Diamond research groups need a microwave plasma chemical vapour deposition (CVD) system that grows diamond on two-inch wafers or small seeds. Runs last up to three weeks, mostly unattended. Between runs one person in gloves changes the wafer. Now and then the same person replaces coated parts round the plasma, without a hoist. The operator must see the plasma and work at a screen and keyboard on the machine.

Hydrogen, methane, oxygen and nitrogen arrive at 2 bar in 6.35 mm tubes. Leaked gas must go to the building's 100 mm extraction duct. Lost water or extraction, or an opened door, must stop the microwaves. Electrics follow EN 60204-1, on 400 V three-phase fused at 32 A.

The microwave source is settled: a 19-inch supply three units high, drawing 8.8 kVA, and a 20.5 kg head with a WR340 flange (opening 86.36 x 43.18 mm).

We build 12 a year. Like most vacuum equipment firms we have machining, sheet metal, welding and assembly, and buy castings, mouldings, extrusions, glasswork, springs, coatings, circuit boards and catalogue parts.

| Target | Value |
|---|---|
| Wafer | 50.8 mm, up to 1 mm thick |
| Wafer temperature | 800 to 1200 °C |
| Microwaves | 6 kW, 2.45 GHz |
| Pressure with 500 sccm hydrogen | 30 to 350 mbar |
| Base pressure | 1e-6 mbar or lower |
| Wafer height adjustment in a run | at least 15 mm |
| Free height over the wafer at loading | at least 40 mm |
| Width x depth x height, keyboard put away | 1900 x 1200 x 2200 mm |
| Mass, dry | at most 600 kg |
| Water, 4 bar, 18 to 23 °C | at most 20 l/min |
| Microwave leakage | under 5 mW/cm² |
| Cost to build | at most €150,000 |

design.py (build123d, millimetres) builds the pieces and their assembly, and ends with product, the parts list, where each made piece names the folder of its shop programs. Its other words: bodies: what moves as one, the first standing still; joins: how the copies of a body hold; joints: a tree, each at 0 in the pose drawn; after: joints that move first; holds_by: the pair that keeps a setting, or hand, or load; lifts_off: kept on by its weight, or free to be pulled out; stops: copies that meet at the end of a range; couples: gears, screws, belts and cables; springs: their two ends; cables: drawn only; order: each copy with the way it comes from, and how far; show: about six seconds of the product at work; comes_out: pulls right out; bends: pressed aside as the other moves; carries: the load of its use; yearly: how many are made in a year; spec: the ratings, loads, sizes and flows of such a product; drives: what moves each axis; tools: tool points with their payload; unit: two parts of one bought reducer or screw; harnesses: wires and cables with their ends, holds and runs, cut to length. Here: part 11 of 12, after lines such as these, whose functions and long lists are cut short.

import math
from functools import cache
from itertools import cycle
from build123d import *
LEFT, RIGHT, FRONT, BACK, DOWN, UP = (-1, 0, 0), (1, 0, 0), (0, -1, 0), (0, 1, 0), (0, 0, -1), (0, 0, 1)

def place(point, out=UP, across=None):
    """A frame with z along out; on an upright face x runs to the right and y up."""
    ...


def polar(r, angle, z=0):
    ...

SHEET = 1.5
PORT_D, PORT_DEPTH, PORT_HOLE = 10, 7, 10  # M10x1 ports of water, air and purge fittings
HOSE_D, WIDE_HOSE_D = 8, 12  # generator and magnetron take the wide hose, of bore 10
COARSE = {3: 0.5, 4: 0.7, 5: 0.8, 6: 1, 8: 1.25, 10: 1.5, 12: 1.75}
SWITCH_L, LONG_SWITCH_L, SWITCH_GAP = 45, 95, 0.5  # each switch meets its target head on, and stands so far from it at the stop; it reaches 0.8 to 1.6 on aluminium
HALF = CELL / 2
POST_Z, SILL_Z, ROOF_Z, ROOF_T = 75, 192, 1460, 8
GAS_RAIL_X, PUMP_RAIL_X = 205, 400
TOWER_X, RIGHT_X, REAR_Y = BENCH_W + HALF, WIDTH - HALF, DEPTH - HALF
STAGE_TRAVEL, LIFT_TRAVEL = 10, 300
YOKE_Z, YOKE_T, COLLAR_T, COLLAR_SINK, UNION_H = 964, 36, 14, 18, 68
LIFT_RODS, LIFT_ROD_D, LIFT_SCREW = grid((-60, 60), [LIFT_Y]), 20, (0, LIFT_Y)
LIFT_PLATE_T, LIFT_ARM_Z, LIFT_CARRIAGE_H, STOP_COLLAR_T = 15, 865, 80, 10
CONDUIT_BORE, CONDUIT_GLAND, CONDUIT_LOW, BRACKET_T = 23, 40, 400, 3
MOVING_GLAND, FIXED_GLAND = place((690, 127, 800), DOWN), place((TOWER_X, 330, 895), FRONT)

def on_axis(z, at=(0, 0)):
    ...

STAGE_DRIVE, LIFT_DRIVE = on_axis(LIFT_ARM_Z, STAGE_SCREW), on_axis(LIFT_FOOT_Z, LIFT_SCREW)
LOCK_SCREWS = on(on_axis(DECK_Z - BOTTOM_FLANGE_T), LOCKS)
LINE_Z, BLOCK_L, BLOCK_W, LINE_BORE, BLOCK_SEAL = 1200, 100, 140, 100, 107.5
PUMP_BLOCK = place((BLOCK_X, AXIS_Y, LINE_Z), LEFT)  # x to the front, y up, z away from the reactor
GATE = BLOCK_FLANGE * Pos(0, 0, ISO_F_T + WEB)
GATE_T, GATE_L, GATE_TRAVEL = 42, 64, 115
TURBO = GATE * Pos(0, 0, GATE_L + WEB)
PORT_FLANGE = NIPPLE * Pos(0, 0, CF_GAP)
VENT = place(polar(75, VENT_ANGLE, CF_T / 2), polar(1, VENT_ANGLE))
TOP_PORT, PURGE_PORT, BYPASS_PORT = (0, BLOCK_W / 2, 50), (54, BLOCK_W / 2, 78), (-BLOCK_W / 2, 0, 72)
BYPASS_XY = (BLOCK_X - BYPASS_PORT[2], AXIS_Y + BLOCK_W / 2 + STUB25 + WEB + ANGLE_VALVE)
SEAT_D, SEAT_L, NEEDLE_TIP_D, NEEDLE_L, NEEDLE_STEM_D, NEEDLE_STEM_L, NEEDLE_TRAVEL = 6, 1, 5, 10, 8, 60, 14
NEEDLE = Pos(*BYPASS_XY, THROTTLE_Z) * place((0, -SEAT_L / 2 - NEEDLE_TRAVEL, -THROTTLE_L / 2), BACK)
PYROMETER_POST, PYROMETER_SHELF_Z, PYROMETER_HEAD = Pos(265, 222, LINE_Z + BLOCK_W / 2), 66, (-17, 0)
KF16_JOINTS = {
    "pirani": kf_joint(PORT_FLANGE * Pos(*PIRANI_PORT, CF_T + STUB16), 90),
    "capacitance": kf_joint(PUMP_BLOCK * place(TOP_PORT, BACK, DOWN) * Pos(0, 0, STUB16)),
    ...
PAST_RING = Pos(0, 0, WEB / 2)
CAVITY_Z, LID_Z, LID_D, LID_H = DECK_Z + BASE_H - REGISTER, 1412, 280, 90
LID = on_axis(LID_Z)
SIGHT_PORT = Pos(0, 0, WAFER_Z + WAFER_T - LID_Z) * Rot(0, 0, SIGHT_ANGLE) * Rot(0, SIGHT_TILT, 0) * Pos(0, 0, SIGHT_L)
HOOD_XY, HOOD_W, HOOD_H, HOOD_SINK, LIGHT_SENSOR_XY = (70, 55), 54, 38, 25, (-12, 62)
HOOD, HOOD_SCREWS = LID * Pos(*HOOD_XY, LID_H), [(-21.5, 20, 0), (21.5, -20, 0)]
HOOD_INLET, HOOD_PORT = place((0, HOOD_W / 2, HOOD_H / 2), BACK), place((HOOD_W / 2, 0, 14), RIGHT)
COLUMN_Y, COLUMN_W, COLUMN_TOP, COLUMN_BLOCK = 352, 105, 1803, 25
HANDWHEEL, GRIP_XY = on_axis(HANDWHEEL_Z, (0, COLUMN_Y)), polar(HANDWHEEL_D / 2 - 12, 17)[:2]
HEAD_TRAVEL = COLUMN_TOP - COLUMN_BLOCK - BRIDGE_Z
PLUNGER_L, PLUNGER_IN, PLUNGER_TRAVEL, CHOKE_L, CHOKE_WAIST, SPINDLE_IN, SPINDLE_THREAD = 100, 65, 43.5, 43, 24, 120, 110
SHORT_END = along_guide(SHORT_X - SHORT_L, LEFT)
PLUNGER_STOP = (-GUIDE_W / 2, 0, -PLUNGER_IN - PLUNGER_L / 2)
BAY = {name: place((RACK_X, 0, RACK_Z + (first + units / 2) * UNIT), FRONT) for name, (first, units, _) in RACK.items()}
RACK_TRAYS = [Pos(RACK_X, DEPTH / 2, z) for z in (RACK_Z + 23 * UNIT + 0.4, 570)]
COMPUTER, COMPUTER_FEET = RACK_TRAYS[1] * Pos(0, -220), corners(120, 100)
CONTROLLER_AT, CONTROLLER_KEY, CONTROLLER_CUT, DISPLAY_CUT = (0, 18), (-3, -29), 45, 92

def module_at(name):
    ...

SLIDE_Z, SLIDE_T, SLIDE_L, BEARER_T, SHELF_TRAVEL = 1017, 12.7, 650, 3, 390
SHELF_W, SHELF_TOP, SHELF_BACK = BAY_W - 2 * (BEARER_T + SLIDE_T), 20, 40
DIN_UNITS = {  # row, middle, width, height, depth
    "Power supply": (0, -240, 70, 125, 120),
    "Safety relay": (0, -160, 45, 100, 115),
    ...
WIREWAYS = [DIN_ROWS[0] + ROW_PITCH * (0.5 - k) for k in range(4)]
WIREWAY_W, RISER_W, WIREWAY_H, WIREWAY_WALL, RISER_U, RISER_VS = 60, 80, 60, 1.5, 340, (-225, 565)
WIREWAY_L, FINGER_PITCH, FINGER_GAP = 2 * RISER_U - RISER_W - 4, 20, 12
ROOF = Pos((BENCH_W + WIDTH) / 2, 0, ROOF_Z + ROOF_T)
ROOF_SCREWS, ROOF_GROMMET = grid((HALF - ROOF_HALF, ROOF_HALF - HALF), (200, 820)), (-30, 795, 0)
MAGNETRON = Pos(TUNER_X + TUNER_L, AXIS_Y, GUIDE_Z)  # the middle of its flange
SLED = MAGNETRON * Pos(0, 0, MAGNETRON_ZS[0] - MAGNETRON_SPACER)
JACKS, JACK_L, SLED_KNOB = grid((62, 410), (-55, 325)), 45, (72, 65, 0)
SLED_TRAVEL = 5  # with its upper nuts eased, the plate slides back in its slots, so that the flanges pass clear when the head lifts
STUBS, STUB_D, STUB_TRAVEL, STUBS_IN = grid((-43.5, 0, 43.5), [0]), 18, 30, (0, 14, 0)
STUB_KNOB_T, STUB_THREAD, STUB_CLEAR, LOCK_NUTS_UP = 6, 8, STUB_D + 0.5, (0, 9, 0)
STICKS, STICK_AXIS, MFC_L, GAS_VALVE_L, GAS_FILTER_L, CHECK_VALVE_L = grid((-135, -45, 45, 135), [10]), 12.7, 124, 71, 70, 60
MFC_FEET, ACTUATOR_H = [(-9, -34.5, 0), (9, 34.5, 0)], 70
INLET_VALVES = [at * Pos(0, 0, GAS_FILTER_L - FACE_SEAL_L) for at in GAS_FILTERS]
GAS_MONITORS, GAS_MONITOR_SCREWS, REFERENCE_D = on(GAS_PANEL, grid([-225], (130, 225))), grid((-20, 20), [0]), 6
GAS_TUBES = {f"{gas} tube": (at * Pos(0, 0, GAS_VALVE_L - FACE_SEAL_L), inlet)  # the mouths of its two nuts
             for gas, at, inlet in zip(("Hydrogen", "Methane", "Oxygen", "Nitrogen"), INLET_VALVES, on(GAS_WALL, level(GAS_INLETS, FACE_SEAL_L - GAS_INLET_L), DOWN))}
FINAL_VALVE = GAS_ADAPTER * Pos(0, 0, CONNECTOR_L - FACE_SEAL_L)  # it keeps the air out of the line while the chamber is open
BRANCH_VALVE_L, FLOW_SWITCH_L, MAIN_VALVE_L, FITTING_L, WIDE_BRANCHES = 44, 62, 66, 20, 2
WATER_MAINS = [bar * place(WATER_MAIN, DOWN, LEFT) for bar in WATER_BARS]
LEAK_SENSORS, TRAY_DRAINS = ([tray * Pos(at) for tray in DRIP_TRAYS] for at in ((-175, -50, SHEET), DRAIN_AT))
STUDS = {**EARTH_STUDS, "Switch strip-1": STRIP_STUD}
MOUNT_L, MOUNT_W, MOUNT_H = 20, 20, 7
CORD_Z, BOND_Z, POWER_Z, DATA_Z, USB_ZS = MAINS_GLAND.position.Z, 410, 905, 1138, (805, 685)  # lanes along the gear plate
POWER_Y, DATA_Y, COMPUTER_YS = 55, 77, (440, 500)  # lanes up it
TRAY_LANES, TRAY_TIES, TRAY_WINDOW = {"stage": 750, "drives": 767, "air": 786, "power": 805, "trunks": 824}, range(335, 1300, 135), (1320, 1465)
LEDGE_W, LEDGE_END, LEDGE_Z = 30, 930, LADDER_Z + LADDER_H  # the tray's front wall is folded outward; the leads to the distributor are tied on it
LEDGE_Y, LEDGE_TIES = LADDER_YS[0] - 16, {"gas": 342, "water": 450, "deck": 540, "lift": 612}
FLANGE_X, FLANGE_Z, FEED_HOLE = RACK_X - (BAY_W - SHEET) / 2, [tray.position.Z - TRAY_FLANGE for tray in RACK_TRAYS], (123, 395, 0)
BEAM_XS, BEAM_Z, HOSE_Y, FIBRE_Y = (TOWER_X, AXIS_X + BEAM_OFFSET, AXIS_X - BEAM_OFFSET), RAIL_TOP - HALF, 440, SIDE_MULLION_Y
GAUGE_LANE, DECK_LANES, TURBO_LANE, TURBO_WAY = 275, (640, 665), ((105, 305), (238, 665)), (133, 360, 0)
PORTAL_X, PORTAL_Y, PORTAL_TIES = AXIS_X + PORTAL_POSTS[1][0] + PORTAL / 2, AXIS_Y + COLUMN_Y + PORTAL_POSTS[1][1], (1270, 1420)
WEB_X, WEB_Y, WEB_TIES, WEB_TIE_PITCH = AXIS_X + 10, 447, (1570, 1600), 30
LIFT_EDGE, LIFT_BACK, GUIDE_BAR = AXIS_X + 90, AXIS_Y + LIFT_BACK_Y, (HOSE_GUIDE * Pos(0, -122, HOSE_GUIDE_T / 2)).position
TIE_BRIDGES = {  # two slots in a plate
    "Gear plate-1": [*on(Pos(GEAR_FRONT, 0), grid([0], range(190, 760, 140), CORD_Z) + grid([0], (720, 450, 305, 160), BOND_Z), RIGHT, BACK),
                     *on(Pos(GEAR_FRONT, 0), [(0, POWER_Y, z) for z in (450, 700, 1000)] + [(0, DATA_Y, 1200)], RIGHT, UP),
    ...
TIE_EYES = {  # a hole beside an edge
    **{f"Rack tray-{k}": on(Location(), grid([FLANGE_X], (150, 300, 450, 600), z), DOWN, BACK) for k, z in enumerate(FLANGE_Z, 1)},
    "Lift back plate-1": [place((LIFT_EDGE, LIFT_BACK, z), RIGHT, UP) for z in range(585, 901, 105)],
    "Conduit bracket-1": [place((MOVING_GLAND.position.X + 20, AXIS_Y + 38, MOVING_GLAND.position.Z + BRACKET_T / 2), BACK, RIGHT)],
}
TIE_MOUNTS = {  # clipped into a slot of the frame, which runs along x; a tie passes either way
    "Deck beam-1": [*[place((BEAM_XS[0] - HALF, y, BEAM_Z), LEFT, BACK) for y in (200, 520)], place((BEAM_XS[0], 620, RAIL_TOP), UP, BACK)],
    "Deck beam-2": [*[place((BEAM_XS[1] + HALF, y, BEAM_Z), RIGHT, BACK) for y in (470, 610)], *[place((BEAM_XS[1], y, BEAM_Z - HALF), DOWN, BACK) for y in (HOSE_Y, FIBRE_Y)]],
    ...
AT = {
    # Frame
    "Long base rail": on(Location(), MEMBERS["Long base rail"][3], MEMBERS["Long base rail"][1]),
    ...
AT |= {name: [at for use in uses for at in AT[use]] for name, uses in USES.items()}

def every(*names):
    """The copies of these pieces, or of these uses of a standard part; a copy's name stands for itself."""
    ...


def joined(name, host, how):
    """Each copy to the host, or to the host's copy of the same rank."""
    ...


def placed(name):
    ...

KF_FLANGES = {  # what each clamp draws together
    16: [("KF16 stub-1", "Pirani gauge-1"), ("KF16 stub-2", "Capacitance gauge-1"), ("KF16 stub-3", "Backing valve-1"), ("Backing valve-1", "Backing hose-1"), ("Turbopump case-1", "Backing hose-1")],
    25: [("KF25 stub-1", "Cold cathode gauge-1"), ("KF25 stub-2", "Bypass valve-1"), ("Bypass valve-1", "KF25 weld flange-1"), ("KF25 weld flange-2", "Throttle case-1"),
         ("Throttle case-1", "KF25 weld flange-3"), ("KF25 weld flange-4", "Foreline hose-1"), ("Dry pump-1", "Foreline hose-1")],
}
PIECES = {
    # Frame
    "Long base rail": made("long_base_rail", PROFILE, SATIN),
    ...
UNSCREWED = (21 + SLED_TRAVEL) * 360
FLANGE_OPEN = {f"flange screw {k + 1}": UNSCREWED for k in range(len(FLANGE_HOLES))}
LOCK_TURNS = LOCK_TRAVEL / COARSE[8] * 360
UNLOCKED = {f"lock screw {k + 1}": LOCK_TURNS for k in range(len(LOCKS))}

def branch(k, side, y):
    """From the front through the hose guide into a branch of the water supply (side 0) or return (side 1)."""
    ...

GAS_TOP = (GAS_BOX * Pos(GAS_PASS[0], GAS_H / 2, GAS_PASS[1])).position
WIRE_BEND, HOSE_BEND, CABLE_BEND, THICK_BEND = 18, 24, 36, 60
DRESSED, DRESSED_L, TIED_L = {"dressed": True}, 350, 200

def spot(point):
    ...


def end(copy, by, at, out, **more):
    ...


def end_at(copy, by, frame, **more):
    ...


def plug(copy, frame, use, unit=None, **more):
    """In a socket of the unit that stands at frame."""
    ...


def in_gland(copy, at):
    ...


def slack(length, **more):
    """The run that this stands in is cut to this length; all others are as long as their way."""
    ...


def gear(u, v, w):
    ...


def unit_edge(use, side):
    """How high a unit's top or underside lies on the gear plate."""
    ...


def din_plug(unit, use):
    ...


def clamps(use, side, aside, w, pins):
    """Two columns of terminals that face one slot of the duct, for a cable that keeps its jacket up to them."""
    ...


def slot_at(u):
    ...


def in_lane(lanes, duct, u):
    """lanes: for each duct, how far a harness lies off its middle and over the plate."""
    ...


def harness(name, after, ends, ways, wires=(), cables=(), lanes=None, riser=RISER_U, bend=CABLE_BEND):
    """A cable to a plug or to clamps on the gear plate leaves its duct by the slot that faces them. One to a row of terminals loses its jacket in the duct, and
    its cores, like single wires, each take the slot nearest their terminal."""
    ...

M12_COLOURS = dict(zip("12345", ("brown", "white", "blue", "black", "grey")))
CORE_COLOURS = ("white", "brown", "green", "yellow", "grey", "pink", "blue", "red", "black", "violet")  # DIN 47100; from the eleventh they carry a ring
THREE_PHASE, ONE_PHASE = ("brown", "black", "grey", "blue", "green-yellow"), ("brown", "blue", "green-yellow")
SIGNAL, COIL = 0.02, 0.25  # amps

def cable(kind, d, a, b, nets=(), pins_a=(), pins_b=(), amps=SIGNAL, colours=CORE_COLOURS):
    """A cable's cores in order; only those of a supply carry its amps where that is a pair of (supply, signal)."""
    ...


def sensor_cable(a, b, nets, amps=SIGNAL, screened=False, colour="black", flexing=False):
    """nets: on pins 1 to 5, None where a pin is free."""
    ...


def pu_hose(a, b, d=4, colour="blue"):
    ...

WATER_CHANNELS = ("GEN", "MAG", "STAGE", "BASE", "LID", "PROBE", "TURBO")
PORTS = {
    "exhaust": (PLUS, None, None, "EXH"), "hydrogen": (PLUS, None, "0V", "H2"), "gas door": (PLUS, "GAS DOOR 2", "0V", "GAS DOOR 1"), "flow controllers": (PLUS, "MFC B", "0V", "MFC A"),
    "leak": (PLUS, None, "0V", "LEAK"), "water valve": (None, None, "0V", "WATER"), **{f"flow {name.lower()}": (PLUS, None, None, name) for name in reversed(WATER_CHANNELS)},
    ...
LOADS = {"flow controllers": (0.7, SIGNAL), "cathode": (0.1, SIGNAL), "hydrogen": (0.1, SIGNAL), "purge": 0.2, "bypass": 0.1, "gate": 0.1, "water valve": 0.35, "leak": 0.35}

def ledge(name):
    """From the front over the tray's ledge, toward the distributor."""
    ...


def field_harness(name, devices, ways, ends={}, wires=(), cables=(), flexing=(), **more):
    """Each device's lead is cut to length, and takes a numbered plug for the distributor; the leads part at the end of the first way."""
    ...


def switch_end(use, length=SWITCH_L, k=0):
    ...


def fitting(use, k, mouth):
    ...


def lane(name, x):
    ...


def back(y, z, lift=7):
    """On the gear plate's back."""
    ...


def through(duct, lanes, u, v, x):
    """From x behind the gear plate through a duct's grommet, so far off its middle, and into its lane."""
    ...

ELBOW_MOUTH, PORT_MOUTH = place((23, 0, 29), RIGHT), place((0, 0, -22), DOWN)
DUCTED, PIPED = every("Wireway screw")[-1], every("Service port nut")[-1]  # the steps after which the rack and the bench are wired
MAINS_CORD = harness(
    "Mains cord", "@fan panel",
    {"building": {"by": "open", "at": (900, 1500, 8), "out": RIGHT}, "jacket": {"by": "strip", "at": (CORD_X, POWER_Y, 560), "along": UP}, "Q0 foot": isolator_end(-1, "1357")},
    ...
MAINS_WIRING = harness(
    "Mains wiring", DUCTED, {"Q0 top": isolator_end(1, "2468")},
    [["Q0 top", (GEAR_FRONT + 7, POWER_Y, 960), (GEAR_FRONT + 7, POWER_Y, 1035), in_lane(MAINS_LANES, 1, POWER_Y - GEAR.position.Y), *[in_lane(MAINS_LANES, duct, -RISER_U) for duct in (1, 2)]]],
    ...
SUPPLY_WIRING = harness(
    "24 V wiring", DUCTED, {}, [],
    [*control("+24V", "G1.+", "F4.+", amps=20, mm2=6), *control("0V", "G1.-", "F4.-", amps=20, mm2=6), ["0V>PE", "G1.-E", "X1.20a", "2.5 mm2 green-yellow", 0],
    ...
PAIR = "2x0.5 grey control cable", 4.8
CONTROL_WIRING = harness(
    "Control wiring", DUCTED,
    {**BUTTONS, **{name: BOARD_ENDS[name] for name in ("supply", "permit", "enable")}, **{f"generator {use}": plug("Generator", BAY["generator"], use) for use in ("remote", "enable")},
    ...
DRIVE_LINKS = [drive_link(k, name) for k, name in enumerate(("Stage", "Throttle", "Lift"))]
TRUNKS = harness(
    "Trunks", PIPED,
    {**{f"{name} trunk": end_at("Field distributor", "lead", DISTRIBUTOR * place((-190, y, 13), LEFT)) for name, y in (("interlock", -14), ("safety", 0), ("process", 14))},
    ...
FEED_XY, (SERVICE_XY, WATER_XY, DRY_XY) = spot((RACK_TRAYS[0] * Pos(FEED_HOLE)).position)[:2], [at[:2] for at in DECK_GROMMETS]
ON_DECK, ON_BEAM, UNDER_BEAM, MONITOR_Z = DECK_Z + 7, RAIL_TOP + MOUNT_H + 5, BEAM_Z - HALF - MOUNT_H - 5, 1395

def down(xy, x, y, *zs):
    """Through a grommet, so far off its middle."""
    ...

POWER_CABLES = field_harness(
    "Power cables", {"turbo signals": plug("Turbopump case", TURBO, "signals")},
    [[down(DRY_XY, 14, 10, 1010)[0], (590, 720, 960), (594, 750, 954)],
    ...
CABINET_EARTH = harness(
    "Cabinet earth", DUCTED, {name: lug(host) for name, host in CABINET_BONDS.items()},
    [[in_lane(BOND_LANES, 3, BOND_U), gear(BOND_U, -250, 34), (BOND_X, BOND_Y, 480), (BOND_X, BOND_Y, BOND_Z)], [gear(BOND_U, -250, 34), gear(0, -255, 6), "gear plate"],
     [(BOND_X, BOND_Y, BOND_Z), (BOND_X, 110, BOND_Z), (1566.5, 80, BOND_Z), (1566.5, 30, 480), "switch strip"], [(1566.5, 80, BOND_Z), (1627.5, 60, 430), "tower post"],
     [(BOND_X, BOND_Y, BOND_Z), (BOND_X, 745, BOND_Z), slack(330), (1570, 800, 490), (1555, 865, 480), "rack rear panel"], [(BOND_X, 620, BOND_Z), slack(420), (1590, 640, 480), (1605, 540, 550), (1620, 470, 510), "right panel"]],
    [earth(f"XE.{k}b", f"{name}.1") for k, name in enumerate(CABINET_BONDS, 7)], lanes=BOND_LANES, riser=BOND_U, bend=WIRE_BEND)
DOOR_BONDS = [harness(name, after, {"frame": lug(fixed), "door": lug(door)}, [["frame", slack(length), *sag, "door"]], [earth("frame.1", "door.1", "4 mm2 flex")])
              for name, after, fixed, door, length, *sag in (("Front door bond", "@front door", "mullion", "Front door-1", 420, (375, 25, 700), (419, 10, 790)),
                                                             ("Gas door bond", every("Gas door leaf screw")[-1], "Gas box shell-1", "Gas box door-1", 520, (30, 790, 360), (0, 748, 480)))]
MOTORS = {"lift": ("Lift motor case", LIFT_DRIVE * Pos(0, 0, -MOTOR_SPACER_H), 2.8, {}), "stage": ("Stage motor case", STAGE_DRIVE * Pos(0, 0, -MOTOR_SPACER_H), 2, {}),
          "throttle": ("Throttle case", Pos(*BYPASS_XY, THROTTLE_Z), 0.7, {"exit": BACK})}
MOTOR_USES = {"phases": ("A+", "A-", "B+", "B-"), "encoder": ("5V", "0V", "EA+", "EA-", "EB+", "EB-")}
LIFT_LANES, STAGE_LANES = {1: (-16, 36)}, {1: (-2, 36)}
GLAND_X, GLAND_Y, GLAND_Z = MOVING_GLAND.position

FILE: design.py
LIFT_X, LIFT_SIDE, THROTTLE_SIDE, BRACKET_Y = LIFT_EDGE + 7, BEAM_XS[1] + HALF + MOUNT_H + 8, BEAM_XS[2] - HALF - MOUNT_H - 6, TIE_EYES["Conduit bracket-1"][0].position.Y + 7


def motor_ends(*names):
    return {label: at for name in names for unit, frame, _, more in [MOTORS[name]] for (use, pins), aside in zip(MOTOR_USES.items(), (-10, 10))
            for label, at in ((f"{name} {use}", plug(unit, frame, use, **more)), (f"{name} drive {use}", clamps(f"{name.capitalize()} drive", -1, aside, 36, pins)))}


def motor_cables(name):
    kinds = (("4x0.5 screened drag chain cable", 6.3, MOTORS[name][2], M12_COLOURS.values()), ("6x0.14 screened twisted-pair drag chain cable", 5.4, 0.05, CORE_COLOURS))
    return [cable(kind, d, f"{name} drive {use}", f"{name} {use}", [f"{name} {pin}" for pin in pins], pins, range(1, 7), amps, colours) for (use, pins), (kind, d, amps, colours) in zip(MOTOR_USES.items(), kinds)]


LIFT_HARNESS = field_harness(
    "Lift and throttle", {"lowered": switch_end("Lower limit switch", LONG_SWITCH_L), "shut": switch_end("Upper limit switch", LONG_SWITCH_L)},
    [[(LIFT_SIDE, 670, 930), (650, 660, 885), *ledge("lift")],
     [(675, 320, 440), (675, 325, 500), (LIFT_X, LIFT_BACK, 555), (LIFT_X, LIFT_BACK, 965), (LIFT_SIDE, 395, 1010), (LIFT_SIDE, 430, BEAM_Z), (LIFT_SIDE, 670, BEAM_Z), (LIFT_SIDE, 670, 930), (770, 735, 897), lane("drives", 840)],
     *[[(675, 320, 440), (670, y, 400), f"lift {use}"] for use, y in zip(MOTOR_USES, (299, 321))], [(LIFT_X, LIFT_BACK, 555), (655, 335, 440), (596, 300, 430), "lowered"],
     [(LIFT_X, LIFT_BACK, 965), (630, 400, 1010), (595, 385, 1072), (582, 310, 1072), "shut"],
     [(400, 300, 972), (410, 380, 980), (THROTTLE_SIDE, 440, BEAM_Z), (THROTTLE_SIDE, 685, BEAM_Z), (THROTTLE_SIDE, 700, 905), (THROTTLE_SIDE, 770, 880), lane("drives", 445), lane("drives", 1400), (1405, 812, 1086), *through(1, LIFT_LANES, 2, -4, 1445)],
     *[[(400, 300, 972), f"throttle {use}"] for use in MOTOR_USES]],
    motor_ends("lift", "throttle"), cables=[*motor_cables("lift"), *motor_cables("throttle")], lanes=LIFT_LANES)
STAGE_HARNESS = field_harness(
    "Stage", {"home": switch_end("Stage home switch", LONG_SWITCH_L), **{f"lock {k + 1}": switch_end("Lock switch", SWITCH_L + 2.5, k) for k in (0, 1)}},
    [[(TOWER_X, 600, 895), (960, 680, 890), (920, LEDGE_Y, LEDGE_Z + 5), (700, LEDGE_Y, LEDGE_Z + 5)],
     [*through(1, STAGE_LANES, -14, -4, 1445)[::-1], (1405, 795, 1086), lane("stage", 1380), lane("stage", 1110), (1045, 750, 885), (1030, 660, 915), (TOWER_X, 600, 895), in_gland("Conduit gland-2", FIXED_GLAND),
      slack(1360, cover=f"conduit {CONDUIT_BORE}"), (TOWER_X, 160, 800), (TOWER_X, GLAND_Y, 550), (831, GLAND_Y, CONDUIT_LOW), (GLAND_X, GLAND_Y, 550), in_gland("Conduit gland-1", MOVING_GLAND),
      (GLAND_X, GLAND_Y, 885), (790, 190, 885), (790, BRACKET_Y, GLAND_Z), (685, BRACKET_Y, GLAND_Z)],
     *[[(685, BRACKET_Y, GLAND_Z), f"stage {use}"] for use in MOTOR_USES],
     [(685, BRACKET_Y, GLAND_Z), (626, 217, 800), "lock 1"], [(685, BRACKET_Y, GLAND_Z), (594, 218, 795), "home"], [(685, BRACKET_Y, GLAND_Z), (610, 185, 790), (478, 139, 790), "lock 2"],
     *[[(GLAND_X, GLAND_Y, 860), slack(200 + 24 * k), f"stage water {k + 1}"] for k in (0, 1)],
     [(TOWER_X, 430, 895), (880, 480, 800), (790, 540, 640), branch(2, 0, 600)[0], "manifold 1"], [(TOWER_X, 430, 895), (900, 510, 860), (800, 620, 785), branch(2, 1, 660)[0], "manifold 2"]],
    {**motor_ends("stage"), **{f"stage water {k + 1}": fitting("Stage fitting", k, ELBOW_MOUTH) for k in (0, 1)},
     **{f"manifold {k + 1}": fitting("Branch fitting", 5 * k, Pos(0, 0, FITTING_L)) for k in (0, 1)}},
    cables=[*motor_cables("stage"), *[pu_hose(f"stage water {k}", f"manifold {k}", HOSE_D, "yellow") for k in (1, 2)]], flexing=("home", "lock 1", "lock 2"), lanes=STAGE_LANES)

# ---- Sensors and valves of gas box, deck and water
GAS_XY, SILL_X, SILL_TIE_Z = spot(GAS_TOP)[:2], GAS_RAIL_X + HALF + MOUNT_H + 3, SILL_Z - 3 * HALF
FLOW_CONTROLLERS = {f"controller {k + 1} {use}": plug(copy, at, use, "Flow controller") for k, (copy, at) in enumerate(placed("Flow controller")) for use in ("in", "out")}
GAS_HARNESS = field_harness(
    "Gas box",
    {**{name: plug(copy, at, "signals", "Gas monitor", keyed="numbered sleeve") for name, copy, at in zip(("exhaust", "hydrogen"), ("Exhaust switch", "Hydrogen sensor"), GAS_MONITORS)},
     "gas door": switch_end("Gas door switch"), "flow controllers": FLOW_CONTROLLERS["controller 1 in"]},
    [[*down(GAS_XY, 4, 8, 730, 870), (290, 610, 881), *ledge("gas")],
     [down(GAS_XY, 4, 8, 730)[0], (120, 680, 710), "hydrogen"], [(120, 680, 710), "exhaust"], [down(GAS_XY, 4, 8, 730)[0], (90, 470, 700), (70, 330, 660), "gas door"],
     [(290, 610, 881), (258, 610, 800), (258, 770, 220), (SILL_X, 750, SILL_TIE_Z), (SILL_X, 680, SILL_TIE_Z), slack(1500),
      (200, 760, 3), (-10, 815, 3), (-62, 670, 3), (0, 510, 3), (110, 470, 3), *down(GAS_XY, 0, 0, 100, 260), (40, 680, 400), "flow controllers"]])
FLOW_LINKS = [harness(f"Flow controller link {k}", PIPED, {"out": FLOW_CONTROLLERS[f"controller {k} out"], "in": FLOW_CONTROLLERS[f"controller {k + 1} in"]}, [["out", slack(160), "in"]],
                      cables=[sensor_cable("out", "in", PORTS["flow controllers"], LOADS["flow controllers"], True)]) for k in (1, 2, 3)]
POST_SIDE, DRY_TOP, GAUGE_CORNER, GATE_FOOT, GATE_TOP = PORTAL_X + 6, down(DRY_XY, -12, -14, 1140)[0], (GAUGE_LANE, DECK_LANES[0], ON_DECK), (312, 435, 1130), (316, 420, 1305)
PIRANI_LOOP = [(317 + x, 8, 1202 + z) for x, z, _ in (polar(84, angle) for angle in range(135, 420, 30))]  # its spare length, round the gauge flange
DECK_HARNESS = field_harness(
    "Deck",
    {"pirani": end("Pirani plug", "lead", (330, -35, 1258), UP), "cathode": end("Cold cathode gauge", "lead", (317, -22, 1146), DOWN),
     "capacitance": plug("Capacitance gauge", KF16_JOINTS["capacitance"] * PAST_RING, "signals"), "purge": plug("Purge valve", PUMP_BLOCK * place(PURGE_PORT, BACK, DOWN), "signals"),
     "bypass": plug("Bypass valve", Pos(*BYPASS_XY, LINE_Z), "signals"), "gate": plug("Gate pilot valve", GATE, "signals"),
     "light": end_at("Light sensor", "lead", LID * Pos(*LIGHT_SENSOR_XY, LID_H + 35)), "air": end_at("Air switch", "lead", HOOD * HOOD_PORT * Pos(0, 0, 20)),
     "flange": switch_end("Flange switch"), "head": switch_end("Head switch")},
    [[DRY_TOP, down(DRY_XY, -12, -14, 881)[0], *ledge("deck")],
     [DRY_TOP, (490, DECK_LANES[0], 1125), (440, DECK_LANES[0], ON_DECK), GAUGE_CORNER, (GAUGE_LANE, 490, ON_DECK), GATE_FOOT, GATE_TOP, (290, 370, 1300), (285, 200, 1290), (285, 70, 1295),
      DRESSED, (280, 20, 1290), *PIRANI_LOOP, (368, 8, 1300), (330, -35, 1300), "pirani"],
     [GAUGE_CORNER, (250, 640, 1200), "gate"], [GATE_TOP, (330, 380, 1375), "bypass"],
     [(GAUGE_LANE, 490, ON_DECK), (335, 420, 1115), (358, 340, 1110), (365, 290, ON_DECK), (365, 160, ON_DECK), (335, 30, ON_DECK + 3), "cathode"],
     [(285, 200, 1290), (250, 175, 1335), "capacitance"], [(285, 200, 1290), (255, 140, 1315), "purge"],
     [DRY_TOP, (610, 650, 1150), (POST_SIDE + 10, PORTAL_Y + 30, 1160), (POST_SIDE, PORTAL_Y - 7, 1200), (POST_SIDE, PORTAL_Y - 7, 1470), slack(420, cover="spiral"), (690, 530, 1590), (620, 475, 1590), (WEB_X + 6, 465, WEB_TIES[0]), (WEB_X + 6, 370, WEB_TIES[0]), (540, 290, 1575), "light"],
     [(WEB_X + 6, 370, WEB_TIES[0]), (640, 320, 1590), (720, 260, 1570), "flange"], [(720, 260, 1570), "air"],
     [(POST_SIDE + 10, PORTAL_Y + 30, 1160), (680, 520, 1170), (610, 400, 1220), "head"]], flexing=("light", "air", "flange"))
WATER_Z, WATER_FORK = GUIDE_BAR.Z - 8, (470, 750, 735)
WATER_HARNESS = field_harness(
    "Water switches",
    {**{f"flow {name.lower()}": end_at(copy, "lead", at * Pos(0, 15, 50)) for name, (copy, at) in zip(WATER_CHANNELS, placed("Flow switch"))},
     "leak": end_at("Leak sensor-1", "lead", LEAK_SENSORS[0] * Pos(0, 0, 12)), "water valve": plug("Supply valve", WATER_MAINS[0], "coil")},
    [[(820, GUIDE_BAR.Y, WATER_Z), (597.5, GUIDE_BAR.Y, WATER_Z), (545, 760, WATER_Z), WATER_FORK, (450, 665, 790), *ledge("water")],
     *[[(min(at.position.X, 820), GUIDE_BAR.Y, WATER_Z) if at.position.X > 570 else (545, 760, WATER_Z), f"flow {name.lower()}"] for name, at in zip(WATER_CHANNELS, AT["Flow switch"])],
     [WATER_FORK, (505, 800, 680), "leak"], [WATER_FORK, (530, 845, 790), (558, 852, 848), (558, 945, 850), (495, 945, 780), (490, 940, 660), "water valve"]], bend=HOSE_BEND)

# ---- Computer, panel instruments and pyrometer fibres
DATA_LANES = {1: (2, 18)}
DISPLAY, TEMPERATURE = module_at("display"), module_at("controller") * Pos(CONTROLLER_AT)
INSTRUMENT_BUS, INSTRUMENT_LOOP = ("BUS A", "BUS B", "BUS GND"), "+ - I+ I- A B SG"


def rear_terminals(copy, at, pins, pitch=5):
    return end_at(copy, "ferrule", at * place((0, 0, 0), DOWN), pins={pin: spot((at * Pos(pitch * (k - len(pins.split()) / 2 + 0.5), 0)).position) for k, pin in enumerate(pins.split())})


DATA_HARNESS = harness(
    "Computer and instruments", DUCTED,
    {"network": plug("Computer", COMPUTER, "network"), "video": plug("Computer", COMPUTER, "video"), "monitor": plug("Monitor", BAY["monitor"], "video", exit=DOWN),
     "controller": din_plug("Controller", "network"),
     **{f"pyrometer {use}": rear_terminals("Pyrometer display", DISPLAY * Pos(25, y, -110), pins) for use, y, pins in (("supply", -25, "+ -"), ("bus", 0, "A B SG"))}},
    [[*through(1, DATA_LANES, -10, 14, 1450)[::-1], (1455, 730, DATA_Z), back(660, DATA_Z), back(DATA_Y, DATA_Z), back(DATA_Y, 1365), (1480, DATA_Y, MONITOR_Z + 5), (1440, DATA_Y, MONITOR_Z + 12), (1258.5, DATA_Y, MONITOR_Z + 12), (1258.5, 25, 1445), "monitor"],
     [back(COMPUTER_YS[1], DATA_Z), back(COMPUTER_YS[1], 985), back(COMPUTER_YS[1], POWER_Z, 26), back(COMPUTER_YS[1], 790), back(COMPUTER_YS[1], 655), (1450, COMPUTER_YS[1], 595), (1296.5, COMPUTER_YS[1] - 40, 595), "video"],
     [(1296.5, COMPUTER_YS[1] - 40, 595), "network"], [back(300, DATA_Z), (1369.5, 240, DATA_Z), "pyrometer bus"], [(1369.5, 240, DATA_Z), "pyrometer supply"]],
    cables=[cable("Cat6 patch cable", 5.8, "controller", "network"), cable("HDMI cable", 6, "video", "monitor"),
            cable(*PAIR, "F4", "pyrometer supply", ("+24V 6", "0V"), ("6+", "6-"), "+-", 0.5, ONE_PHASE),
            cable("3x0.25 screened twisted-pair cable", 5, "A1", "pyrometer bus", INSTRUMENT_BUS, *[("A", "B", "SG")] * 2)], lanes=DATA_LANES)
INSTRUMENT_LINKS = [
    harness("Instrument loop", DUCTED,
            {"pyrometer": rear_terminals("Pyrometer display", DISPLAY * Pos(-20, -25, -110), INSTRUMENT_LOOP), "temperature": rear_terminals("Temperature controller", TEMPERATURE * Pos(0, 10, -90), INSTRUMENT_LOOP)},
            [["pyrometer", slack(260), "temperature"]],
            cables=[cable("7x0.25 screened twisted-pair cable", 6, "pyrometer", "temperature", ("+24V 6", "0V", "TEMP+", "TEMP-", *INSTRUMENT_BUS), *[INSTRUMENT_LOOP.split()] * 2, (0.2, SIGNAL))]),
    harness("Controller key", DUCTED,
            {"temperature": rear_terminals("Temperature controller", TEMPERATURE * Pos(0, -12, -90), "DI COM"), "key": rear_terminals("Controller key", module_at("controller") * Pos(*CONTROLLER_KEY[:2], -38), "13 14")},
            [["temperature", slack(140), "key"]], cables=[cable("2x0.25 grey control cable", 3.8, "temperature", "key", ("KEY", "KEY COM"), ("DI", "COM"), (13, 14))])]
SHELF_Z, SHELF_X = SLIDE_Z + SHELF_TOP + 3, TIE_BRIDGES["Keyboard shelf-1"][0].position.X
KEYBOARD_HARNESS = harness(
    "Keyboard and mouse", DUCTED,
    {"keyboard": end("Keyboard", "lead", (1260, -198, 1044), BACK), "mouse": end("Mouse", "lead", (1362, -50, 1044), polar(1, 100)), "key switch": end("Key switch", "lead", (1448.5, 38, 658.5), BACK),
     **{f"{use} plug": plug("Computer", COMPUTER, use) for use in ("keyboard", "mouse", "key")}},
    [["keyboard", (1275, -120, SHELF_Z), (1310, -35, SHELF_Z), (SHELF_X, -12, SHELF_Z), (SHELF_X, SHELF_BACK - 10, SHELF_Z), slack(640, cover="spiral"), (1420, 300, 990), (1470, 370, 880), back(270, USB_ZS[0]),
      back(170, USB_ZS[0]), back(170, USB_ZS[1]), back(380, USB_ZS[1]), (1420, 435, 640), (1281.5, 435, 640), "key plug"],
     [(SHELF_X, -12, SHELF_Z), "mouse"], [back(170, USB_ZS[1]), (1448.5, 100, 658.5), "key switch"], *[[(1351.5, 435, 640), f"{use} plug"] for use in ("mouse", "keyboard")]],
    cables=[*[cable("black USB cable", 3.5, name, f"{name} plug", amps=0.1) for name in ("keyboard", "mouse")], sensor_cable("key switch", "key plug", ("POWER KEY", None, "POWER COM"))], bend=HOSE_BEND)
GAP_X, UNDER_FLANGES = TOWER_X + HALF + MOUNT_H + 2, [z - 6 for z in FLANGE_Z]


def under_beam(y):
    """Down between the deck beam and the slide's bearer, and on under the deck."""
    return [(x, y, z) for x, z in ((GAP_X, 1065), (GAP_X - 4, 1035), (TOWER_X, 1008), (930, 1000), (830, 1000), (740, UNDER_BEAM))]


FIBRES = harness(
    "Pyrometer fibres", PIPED,
    {**{f"input {k}": plug("Pyrometer display", DISPLAY, f"fibre {k}", keyed="numbered sleeve") for k in (1, 2)},
     "resting head": end_at("Pyrometer head-1", "lead", PYROMETER_POST * Pos(*PYROMETER_HEAD, PYROMETER_SHELF_Z + 55)), "lid head": end_at("Pyrometer head-2", "lead", LID * SIGHT_PORT * Pos(0, 0, 50))},
    [["input 1", (1324, 180, 1175), (1324, 260, 1175), (1200, 300, 1175), (FLANGE_X + 4, 380, UNDER_FLANGES[0]), (FLANGE_X + 4, 470, UNDER_FLANGES[0]), (GAP_X, FIBRE_Y, 1175), *under_beam(FIBRE_Y), (385, FIBRE_Y, UNDER_BEAM),
      *down(SERVICE_XY, -16, -16, 1040, 1310), (325, 330, 1390), (332, 250, 1425), (288, 232, 1452), (248, 222, 1440), "resting head"],
     [(1324, 180, 1175), "input 2"],
     [(600, FIBRE_Y, UNDER_BEAM), (570, 600, 1010), *down(DRY_XY, 18, -10, 1040, 1170), (POST_SIDE, PORTAL_Y + 40, 1180), (POST_SIDE, PORTAL_Y + 8, 1215), (POST_SIDE, PORTAL_Y + 8, 1470),
      slack(480), (710, 540, 1620), (630, 475, 1620), (WEB_X + 3, 465, WEB_TIES[1]), (WEB_X + 3, 380, WEB_TIES[1]), (575, 250, 1600), "lid head"]],
    cables=[cable("black armoured fibre", 3, f"input {k}", head) for k, head in ((1, "resting head"), (2, "lid head"))], bend=40)

# ---- Magnetron. The high-voltage cable, its 10 kV plugs and the head cable come with the generator
ROOF_XY, MAGNETRON_SET = spot((ROOF * Pos(ROOF_GROMMET)).position)[:2], every("Upper jack nut")[-1]
HEAD_NETS = ("HEATER 1", "HEATER 2", "PE", "+24V head", "0V head", "ARC", "REFLECTED", "HEAD HOT", "COVER 1", "COVER 2")
MAGNETRON_CABLES = [
    *[harness(f"Magnetron {use}", MAGNETRON_SET, {"generator": plug("Generator", BAY["generator"], use), "head": plug("Magnetron head", MAGNETRON, use)},
              [["generator", slack(length), *down(ROOF_XY, x, 0, 1380, 1520), "head"]], cables=[lead])
      for use, x, length, lead in (("high voltage", -18, 620, cable("2x0.5 orange screened high-voltage cable 10 kV", 9, "generator", "head", ("CATHODE HV", "ANODE"), (1, 2), (1, 2), 1.2)),
                                   ("head", 18, 560, cable("10x0.75 screened cable", 10, "generator", "head", HEAD_NETS, range(1, 11), range(1, 11), 0.5)))],
    *[harness(f"{use.capitalize()} detector", MAGNETRON_SET, {"detector": plug("Microwave isolator", MAGNETRON, use), "head": end("Magnetron head", "lead", at, LEFT)},
              [["head", *way, "detector"]], cables=[cable("black coax RG316", 3, "head", "detector")], bend=HOSE_BEND)
      for use, at, *way in (("reflected power", (1078, 338, 1725), (1035, 338, 1722), (990, 330, 1690)), ("arc", (1066, 388, 1725), (1035, 388, 1725), (1030, 353, 1690)))],
]

# ---- Air at 6 bar: valve island, gas valves, the larger cylinders of the vacuum valves, blow gun. Nitrogen: needle valves, vent and purge. Both in push-in fittings
AIR_LANES, UNDER_TRAY = {3: (-14, 30)}, RACK_TRAYS[1].position.Z - SHEET - 4
PILOTS = {
    **{f"{gas} valve": end_at(copy, "fitting", at * place((0, ACTUATOR_H, GAS_VALVE_L / 2), BACK)) for gas, (copy, at) in zip(("hydrogen", "methane", "oxygen", "nitrogen"), placed("Outlet valve"))},
    "inlet valves": end_at(every("Inlet valve")[0], "fitting", INLET_VALVES[0] * place((0, ACTUATOR_H, GAS_VALVE_L / 2), BACK)),
    "final valve": end_at("Final valve", "fitting", FINAL_VALVE * place((0, ACTUATOR_H, GAS_VALVE_L / 2), BACK)),
    "gate": end("Gate pilot valve", "fitting", (272, 550, 1247), RIGHT), "bypass": end("Bypass valve", "fitting", (330, 366, 1270), BACK),
    "backing": end("Backing valve", "fitting", (380, 463, 1280), BACK), "vent": end_at("Vent valve", "fitting", PORT_FLANGE * VENT * place((0, -17, 40), FRONT)),
}

ISLAND_PORTS = {f"Y1 {name}": (slot_at(DIN_UNITS["Valve island"][1] - 50) + FINGER_PITCH * (k // 2), 23 + 14 * (k % 2)) for k, name in enumerate([*PILOTS, "supply"])}
GAS_FORK, DECK_FORK = down(GAS_XY, -7, -2, 720)[0], down(SERVICE_XY, 0, 20, 1230)[0]
AIR_HARNESS = harness(
    "Air", PIPED,
    {"supply": fitting("Service port", 0, PORT_MOUTH), "tee": {"by": "splice", "at": (FLANGE_X, 680, UNDER_FLANGES[1]), "along": FRONT}, "blow gun": end_at("Air outlet", "fitting", AT["Air outlet"][0] * place((0, 0, -PORT_DEPTH), DOWN)), **PILOTS,
     **{name: end("Valve island", "fitting", gear(u, unit_edge("Valve island", -1), w), DOWN) for name, (u, w) in ISLAND_PORTS.items()}},
    [["supply", (915, 810, 270), (990, 790, 480), (FLANGE_X, 750, UNDER_FLANGES[1]), "tee"], ["tee", (FLANGE_X, 100, UNDER_FLANGES[1]), "blow gun"],
     [(FLANGE_X, 560, UNDER_FLANGES[1]), (1050, FIBRE_Y, UNDER_TRAY), (1410, FIBRE_Y, UNDER_TRAY), (1440, 600, 520), (1482, 700, 520), (1475, 770, 600), (1470, 802, 620)],
     *[[in_lane(AIR_LANES, 3, u), gear(u, WIREWAYS[3] + WIREWAY_W / 2, w), name] for name, (u, w) in ISLAND_PORTS.items()],
     [*through(3, AIR_LANES, -10, -10, 1420)[::-1], (1410, TRAY_LANES["air"], 700), lane("air", 1400), lane("air", 270), (200, 700, 860), *down(GAS_XY, -7, -2, 860, 720)],
     *[[GAS_FORK, name] for name in list(PILOTS)[:4]], [GAS_FORK, (100, 640, 640), (100, 660, 400), "inlet valves"],
     [lane("air", 930), (850, 760, 900), *down(WATER_XY, -22, 10, 990, 1250), (700, 470, 1370), "final valve"],
     [lane("air", 560), (500, 755, 885), (495, 700, 905), (BEAM_XS[2], 680, UNDER_BEAM), (BEAM_XS[2], 600, UNDER_BEAM), down(SERVICE_XY, 0, 20, 1020)[0], DECK_FORK],
     *[[DECK_FORK, *way, name] for name, *way in (("gate", (335, 555, 1275)), ("bypass", (335, 500, 1280)), ("backing", (365, 530, 1290)), ("vent", (345, 480, 1350), (350, 330, 1370), (392, 230, 1325), (390, 130, 1316)))]],
    cables=[pu_hose("supply", "tee", 6), pu_hose("tee", "Y1 supply", 6), pu_hose("tee", "blow gun", 6), *[pu_hose(f"Y1 {name}", name, 4 if "valve" in name else 6) for name in PILOTS]], bend=HOSE_BEND)
INLET_LINKS = [harness(f"Inlet valve link {k + 1}", PIPED,
                       {side: end_at(every("Inlet valve")[k + j], "fitting", INLET_VALVES[k + j] * place((x, ACTUATOR_H, GAS_VALVE_L / 2 - 10), BACK)) for side, j, x in (("out", 0, 6), ("in", 1, -6))},
                       [["out", slack(135), "in"]], cables=[pu_hose("out", "in")]) for k in range(3)]  # the inlet valves open and shut together
NITROGEN = harness(
    "Nitrogen", PIPED,
    {"supply": fitting("Service port", 1, PORT_MOUTH), "tee": {"by": "splice", "at": (1077.5, 120, 1150), "along": FRONT},
     **{f"{name} {use}": end_at(copy, "fitting", at * mouth) for name, (copy, at) in zip(("purge", "vent"), placed("Nitrogen valve")) for use, mouth in (("in", place((0, 0, -38), DOWN)), ("out", place((-5, 0, -30), LEFT)))},
     "purge": end("Purge valve", "fitting", (324, 135.5, 1302), BACK), "vent": end_at("Vent valve", "fitting", PORT_FLANGE * VENT * Pos(0, 0, 66))},
    [["supply", (915, 820, 320), (960, 730, 560), (TOWER_X, 728, 850), (TOWER_X, 738, 900), (TOWER_X, 738, 990), (GAP_X, 750, 1030), (GAP_X, 750, 1120), (1024, 720, 1175), (FLANGE_X, 660, UNDER_FLANGES[0]), (FLANGE_X, 240, UNDER_FLANGES[0]),
      (1077.5, 170, 1150), "tee"],
     *[["tee", (1077.5, 95, 1150), f"{name} in"] for name in ("purge", "vent")],
     *[[(FLANGE_X, 240, UNDER_FLANGES[0]), (1030, 110, 1150), f"{name} out"] for name in ("purge", "vent")],
     [(FLANGE_X, 380, UNDER_FLANGES[0]), (GAP_X, HOSE_Y, 1130), *under_beam(HOSE_Y), (390, HOSE_Y, UNDER_BEAM), (350, 480, 1035), *down(SERVICE_XY, 0, -28, 1060, 1330), (340, 400, 1360), (300, 280, 1322), (312, 190, 1305), "purge"],
     [(340, 400, 1360), (388, 260, 1345), (388, 120, 1350), (360, 60, 1375), "vent"]],
    cables=[pu_hose("supply", "tee", 6, "white"), *[lead for name in ("purge", "vent") for lead in (pu_hose("tee", f"{name} in", 6, "white"), pu_hose(f"{name} out", name, 6, "white"))]], bend=HOSE_BEND)
HARNESSES = [MAINS_CORD, MAINS_WIRING, SUPPLY_WIRING, CONTROL_WIRING, *DRIVE_LINKS, TRUNKS, POWER_CABLES, CABINET_EARTH, *DOOR_BONDS, LIFT_HARNESS, STAGE_HARNESS, GAS_HARNESS, *FLOW_LINKS, DECK_HARNESS, WATER_HARNESS,
             DATA_HARNESS, *INSTRUMENT_LINKS, KEYBOARD_HARNESS, FIBRES, *MAGNETRON_CABLES, AIR_HARNESS, *INLET_LINKS, NITROGEN]
product = {
    "name": "Microwave plasma diamond CVD system",
    "yearly": 12,
    "pieces": PIECES,
    "bodies": {
        "frame": [],
        "pyrometer arm": every("Pyrometer arm link"),
        "loader": every("Bottom flange", "Bellows neck", "Neck O-ring", "Neck screw", "Stage bellows", "Bottom O-ring", "Short post", "Lower short", "Lower short screw", "Finger strip", "Stage tube", "Stage rod",
            "Upper stage stop", "Upper stage stop screw", "Lower stage stop", "Lower stage stop screw", "Lift arm", "Stage rod screw", "Stage bearing outer ring", "Motor spacer-1", "Stage motor case",
            "Stage motor screw", "Stage home switch", "Home switch nut", "Lift carriage", "Lift bushing", "Lift nut", "Screw wiper-2", "Angled grease nipple-2", "Lift arm screw",
            "Conduit bracket", "Conduit bracket screw", "Conduit gland-1", "Conduit gland nut-1", "Nut key screw", "Stage finger strip", "Lock switch", "Lock switch nut"),
        "stage": every("Bellows collar", "Collar O-ring", "Stage stem", "Stage cap", "Stage yoke", "Stage bushing", "Stage nut", "Collar screw", "Stage union", "Stage feed tube", "Stage fitting",
            "Stage head", "Stem O-ring", "Screw wiper-1", "Angled grease nipple-1", "Stage nut set screw", "Stage baffle", "Holder spacer", "Substrate holder", "Substrate"),
        "stage screw": every("Stage lead screw", "Stage bearing inner ring", "Bearing lock nut-1", "Stage coupling", "Stage motor shaft"),
        "lift screw": every("Lift lead screw", "Lower lift bearing inner ring", "Upper lift bearing inner ring", "Bearing lock nut-2", "Lift coupling", "Lift motor shaft"),
        "gate": every("Gate valve plate"),
        "turbo rotor": every("Turbopump rotor"),
        "throttle needle": every("Throttle needle"),
        "handwheel": every("Lower column bearing inner ring", "Column lead screw", "Upper column bearing inner ring", "Handwheel", "Handwheel set screw"),
        "head": every("Cavity lid", "Lid water ring", "Cavity wall", "Lid screw", "Window screen", "Screen screw", "Lid elbow", "Light sensor", "Lid arm", "Pyrometer head-2",
            "Top short", "Top finger strip", "Coax finger strip", "Draw screw", "Push screw", "Air hood", "Air switch", "Hood screw",
            "Lid arm screw", "Lower carriage", "Carriage screw", "Column nut", "Head web", "Web screw", "Transition guide", "Plain guide flange", "Tapped guide flange", "Coax boss",
            "Lower coax", "Upper coax", "Coax screw", "Probe spacer", "Probe", "Probe lock nut", "Probe O-ring", "Probe union", "Probe feed tube", "Probe fitting", "Bleed elbow", "Head bridge",
            "Upper carriage", "Bridge screw", "Guide hanger screw", "Lower carriage bush", "Upper carriage bush", "Short guide", "Short end plate", "Short bush", "Plunger stop screw",
            "Short flange screw", "Tuner body", "Stub housing", "Stub housing screw", "Stub cap", "Stub cap screw", "Tuner flange screw", "Lid dowel", "Screw wiper-3", "Grease nipple", "Stop boss",
            "Column nut set screw", "Tuner guide", "Stub finger strip", "Stub bush", "Switch flange", "Guide gasket", "Flange switch", "Flange switch nut"),
        "magnetron": every("Magnetron plate", "Earth knob", "Magnetron spacer", "Magnetron screw", "Magnetron head", "Microwave isolator", "Load elbow"),
        "short knob": every("Short spindle", "Spindle clip", "Short knob", "Knob set screw"),
        "plunger": every("Short plunger", "Plunger pad"),
        "shelf": every("Keyboard shelf", "Shelf front", "Shelf pull", "Pull screw", "Inner slide", "Shelf screw", "Keyboard", "Mouse"),
        "stop button": every("Stop button"),
        "isolator knob": every("Isolator knob"),
        "front door": every("Front door", "Door hinge knuckle", "Door knuckle screw", "Door handle", "Handle screw", "Earth stud-8", "Earth nut-8"),
        "gas door": every("Gas box door", "Gas door hinge knuckle", "Gas door knuckle screw", "Latch housing", "Latch nut", "Earth stud-7", "Earth nut-7"),
        "gas latch": every("Latch knob", "Latch tongue", "Latch screw"),
        **{f"stub {k}": list(copies) for k, copies in enumerate(zip(every("Tuning stub"), every("Stub wheel"), every("Wheel set screw")), 1)},
        **{f"lock nut {k}": list(copies) for k, copies in enumerate(zip(every("Stub lock nut")), 1)},
        **{f"flange screw {k}": list(copies) for k, copies in enumerate(zip(every("Isolator flange screw")), 1)},
        **{f"lock screw {k}": [copy] for k, copy in enumerate(every("Lock screw"), 1)},
    },
    "joins": [
        *joined("End cap", "Left top rail", "press"),
        *joined("Deck grommet", "Deck", "snap"),
        ["Post slot cover-1", "Left post-1", "snap"],
        ["Tower slot cover-1", "Left tower post-1", "snap"],
        ["Base water ring-1", "Reactor base-1", "weld"],
        *joined("Guide pin", "Reactor base", "press"),
        ["Gas ring-1", "Reactor base-1", "press"],
        ["Cavity finger strip-1", "Reactor base-1", "snap"],
        ["Stage bellows-1", "Bellows neck-1", "weld"],  # micro-plasma, round the edge of the lip; likewise on the collar
        ["Stage head-1", "Stage stem-1", "weld"],
        ["Stage cap-1", "Stage head-1", "braze"],
        ["Stage baffle-1", "Stage cap-1", "braze"],
        *[[wiper, lead_nut, "glue"] for wiper, lead_nut in zip(every("Screw wiper"), every("Stage nut", "Lift nut", "Column nut"))],
        ["Bottom O-ring-1", "Bottom flange-1", "rests"],
        ["Finger strip-1", "Lower short-1", "snap"], ["Stage finger strip-1", "Lower short-1", "snap"],
        ["Stage tube-1", "Lower short-1", "rests"],
        *joined("Upper stage stop", "Stage rod", "clamp"),
        *joined("Stage bushing", "Stage yoke", "press"),
        *joined("Lower stage stop", "Stage rod", "clamp"),
        *joined("Stage bearing outer ring", "Lift arm", "press"),
        *joined("Stage bearing inner ring", "Stage lead screw", "press"),
        *joined("Stage coupling", "Stage lead screw", "clamp"),
        *joined("Stage coupling", "Stage motor shaft", "clamp"),
        ["Holder spacer-1", "Stage cap-1", "rests"],
        ["Substrate holder-1", "Holder spacer-1", "rests"],
        ["Substrate-1", "Substrate holder-1", "rests"],
        *joined("Lift bushing", "Lift carriage", "press"),
        *joined("Lift stop", "Lift rod", "clamp"),
        *joined("Lower lift bearing outer ring", "Lift foot plate", "press"),
        *joined("Lower lift bearing inner ring", "Lift lead screw", "press"),
        *joined("Upper lift bearing inner ring", "Lift lead screw", "press"),
        *joined("Lift coupling", "Lift lead screw", "clamp"),
        *joined("Lift coupling", "Lift motor shaft", "clamp"),
        ["Block flange-1", "Pump block-1", "weld"],
        ["Gauge nipple-1", "Pump block-1", "weld"],
        ["KF16 stub-2", "Pump block-1", "weld"],
        ["KF25 stub-2", "Pump block-1", "weld"],
        ["KF16 stub-1", "Port flange-1", "weld"],
        ["KF25 stub-1", "Port flange-1", "weld"],
        ["Backing pipe-1", "Foreline-1", "weld"],
        *[[flange, ("Bypass spool-1", "Foreline-1")[k // 2], "weld"] for k, flange in enumerate(every("KF25 weld flange"))],  # orbital
        ["KF16 stub-3", "Backing pipe-1", "weld"],
        *[[half, flange, "clamp"] for size, pairs in KF_FLANGES.items() for k, half in enumerate(every(f"KF{size} clamp half")) for flange in pairs[k // 2]],
        *joined("Portal cap", "Portal post", "press"),
        *joined("Lower column bearing outer ring", "Column foot", "press"),
        *joined("Column rod", "Column foot", "press"),
        *joined("Lower column bearing inner ring", "Column lead screw", "press"),
        ["Lid water ring-1", "Cavity lid-1", "weld"],
        ["Top finger strip-1", "Top short-1", "snap"], ["Coax finger strip-1", "Top short-1", "snap"],
        *joined("Lid dowel", "Cavity wall", "press"),
        ["Plain guide flange-1", "Transition guide-1", "braze"],
        ["Tapped guide flange-1", "Transition guide-1", "braze"],
        *joined("Coax boss", "Transition guide", "braze"),
        *joined("Lower carriage bush", "Lower carriage", "press"),
        *joined("Upper carriage bush", "Upper carriage", "press"),
        *joined("Upper column bearing inner ring", "Column lead screw", "press"),
        ["Plain guide flange-2", "Short guide-1", "braze"],
        ["Short end plate-1", "Short guide-1", "braze"],
        ["Stop boss-1", "Short guide-1", "braze"],
        ["Guide gasket-1", "Switch flange-1", "glue"],
        ["Probe spacer-1", "Lower coax-1", "press"],
        *joined("Plunger pad", "Short plunger", "press"),
        *[[copy, "Gear plate-1", "press"] for copy in every("Board standoff", "DIN rail nut")],
        *joined("Gear grommet", "Gear plate", "snap"),
        *joined("Rack tray grommet", "Rack tray", "snap"),
        *[[copy, host, "snap"] for copy, host in zip(every("Tie mount"), [host for host, places in TIE_MOUNTS.items() for _ in places])],
        *[[*every(name), f"DIN rail-{row + 1}", "snap"] for name, (row, *_) in DIN_UNITS.items()],
        *[[cover, duct, "snap"] for cover, duct in zip(every("Wireway cover", "Riser cover"), every("Wireway", "Riser"))],
        *[[copy, host, "weld"] for copy, host in zip(every("Earth stud", "Strip earth stud"), STUDS)],
        ["Keyboard-1", "Keyboard shelf-1", "rests"],
        ["Mouse-1", "Keyboard shelf-1", "rests"],
        ["Temperature controller-1", "Instrument panel-1", "snap"],
        ["Pyrometer display-1", "Instrument panel-1", "snap"],
        ["Display window-1", "Pyrometer display-1", "glue"],
        ["Isolator body-1", "Isolator base-1", "snap"],
        ["Blow gun-1", "Gun hook-1", "linked"],
        *[[copy, "Tuner guide-1", "braze"] for copy in ("Tuner body-1", "Tapped guide flange-2", "Switch flange-1")],
        *joined("Stub bush", "Tuner body", "press"),
        *joined("Roof grommet", "Rack roof", "snap"),
        *joined("Gas box end", "Gas box shell", "weld"),
        ["Exhaust spigot-1", "Gas box shell-1", "weld"],
        *joined("Gas box grommet", "Gas box end", "snap"),
        ["Gas door seal-1", "Gas box shell-1", "glue"],
        *joined("Weld connector", "Gas manifold", "weld"),
        *[[f"Weld gland-{2 * k + end}", tube, "weld"] for k, tube in enumerate(every(*GAS_TUBES)) for end in (1, 2)],  # orbital
        *[[end, f"Drip tray-{k // 2 + 1}", "weld"] for k, end in enumerate(every("Drip tray end"))],
        *joined("Leak sensor", "Drip tray", "glue"),
        *joined("Valve hatch nut", "Service bulkhead", "press"),
        *joined("Valve grommet", "Bench rear panel", "snap"),
        *joined("Hatch nut", "Bench rear panel", "press"),
        ["Recessed grip-1", "Front side cover-1", "snap"],
    ],
    "joints": [
        {"name": "loading lift", "type": "slide", "on": "frame", "moves": "loader", "at": on_axis(LIFT_ARM_Z + 55, LIFT_SCREW).position, "axis": UP, "range": [-LIFT_TRAVEL, 0], "after": UNLOCKED},
        *[{"name": f"lock screw {k}", "type": "screw", "on": "loader", "moves": f"lock screw {k}", "at": at.position, "axis": DOWN, "pitch": COARSE[8], "range": [0, LOCK_TURNS]}
          for k, at in enumerate(LOCK_SCREWS, 1)],
        {"name": "lift screw", "type": "hinge", "on": "frame", "moves": "lift screw", "at": LIFT_DRIVE.position, "axis": UP},
        {"name": "stage height", "type": "slide", "on": "loader", "moves": "stage", "at": on_axis(YOKE_Z).position, "axis": UP, "range": [-STAGE_TRAVEL, STAGE_TRAVEL]},
        {"name": "stage screw", "type": "hinge", "on": "loader", "moves": "stage screw", "at": STAGE_DRIVE.position, "axis": UP},
        {"name": "magnetron slide", "type": "slide", "on": "frame", "moves": "magnetron", "at": (SLED * Pos(JACKS[0])).position, "axis": RIGHT, "range": [0, SLED_TRAVEL],
         "after": FLANGE_OPEN, "holds_by": [every("Upper jack nut")[0], "Magnetron plate-1"]},
        *[{"name": f"flange screw {k}", "type": "screw", "on": "magnetron", "moves": f"flange screw {k}", "at": at.position, "axis": LEFT, "pitch": 1, "range": [0, UNSCREWED], "comes_out": True}
          for k, at in enumerate(AT["Isolator flange screw"], 1)],
        {"name": "head lift", "type": "slide", "on": "frame", "moves": "head", "at": on_axis(LID_Z, (0, COLUMN_Y)).position, "axis": UP, "range": [0, HEAD_TRAVEL],
         "after": {**FLANGE_OPEN, "magnetron slide": SLED_TRAVEL}, "holds_by": ["Column nut-1", "Column lead screw-1"]},
        {"name": "handwheel", "type": "hinge", "on": "frame", "moves": "handwheel", "at": HANDWHEEL.position, "axis": UP},
        {"name": "sliding short", "type": "slide", "on": "head", "moves": "plunger", "at": (SHORT_END * Pos(0, 0, PLUNGER_STOP[2])).position, "axis": LEFT, "range": [-PLUNGER_TRAVEL, PLUNGER_TRAVEL]},
        {"name": "short knob", "type": "hinge", "on": "head", "moves": "short knob", "at": SHORT_END.position, "axis": LEFT, "range": [-PLUNGER_TRAVEL * 360 / 1.25, PLUNGER_TRAVEL * 360 / 1.25]},
        *[{"name": f"stub {k}", "type": "screw", "on": "head", "moves": f"stub {k}", "at": at.position, "axis": UP, "pitch": 1, "range": [(depth - STUB_TRAVEL) * 360, depth * 360],
           "after": {f"lock nut {k}": (STUB_TRAVEL - depth - up) * 360}} for k, (at, depth, up) in enumerate(zip(AT["Tuning stub"], STUBS_IN, LOCK_NUTS_UP), 1)],
        *[{"name": f"lock nut {k}", "type": "screw", "on": f"stub {k}", "moves": f"lock nut {k}", "at": at.position, "axis": UP, "pitch": 1, "range": [-up * 360, (STUB_TRAVEL - depth - up) * 360]}
          for k, (at, depth, up) in enumerate(zip(AT["Stub lock nut"], STUBS_IN, LOCK_NUTS_UP), 1)],
        {"name": "gate", "type": "slide", "on": "frame", "moves": "gate", "at": (GATE * Pos(-GATE_TRAVEL, 0, GATE_T / 2)).position, "axis": FRONT, "range": [0, GATE_TRAVEL]},
        {"name": "throttle", "type": "slide", "on": "frame", "moves": "throttle needle", "at": NEEDLE.position, "axis": BACK, "range": [0, NEEDLE_TRAVEL]},
        {"name": "turbo rotor", "type": "hinge", "on": "frame", "moves": "turbo rotor", "at": TURBO.position, "axis": LEFT},
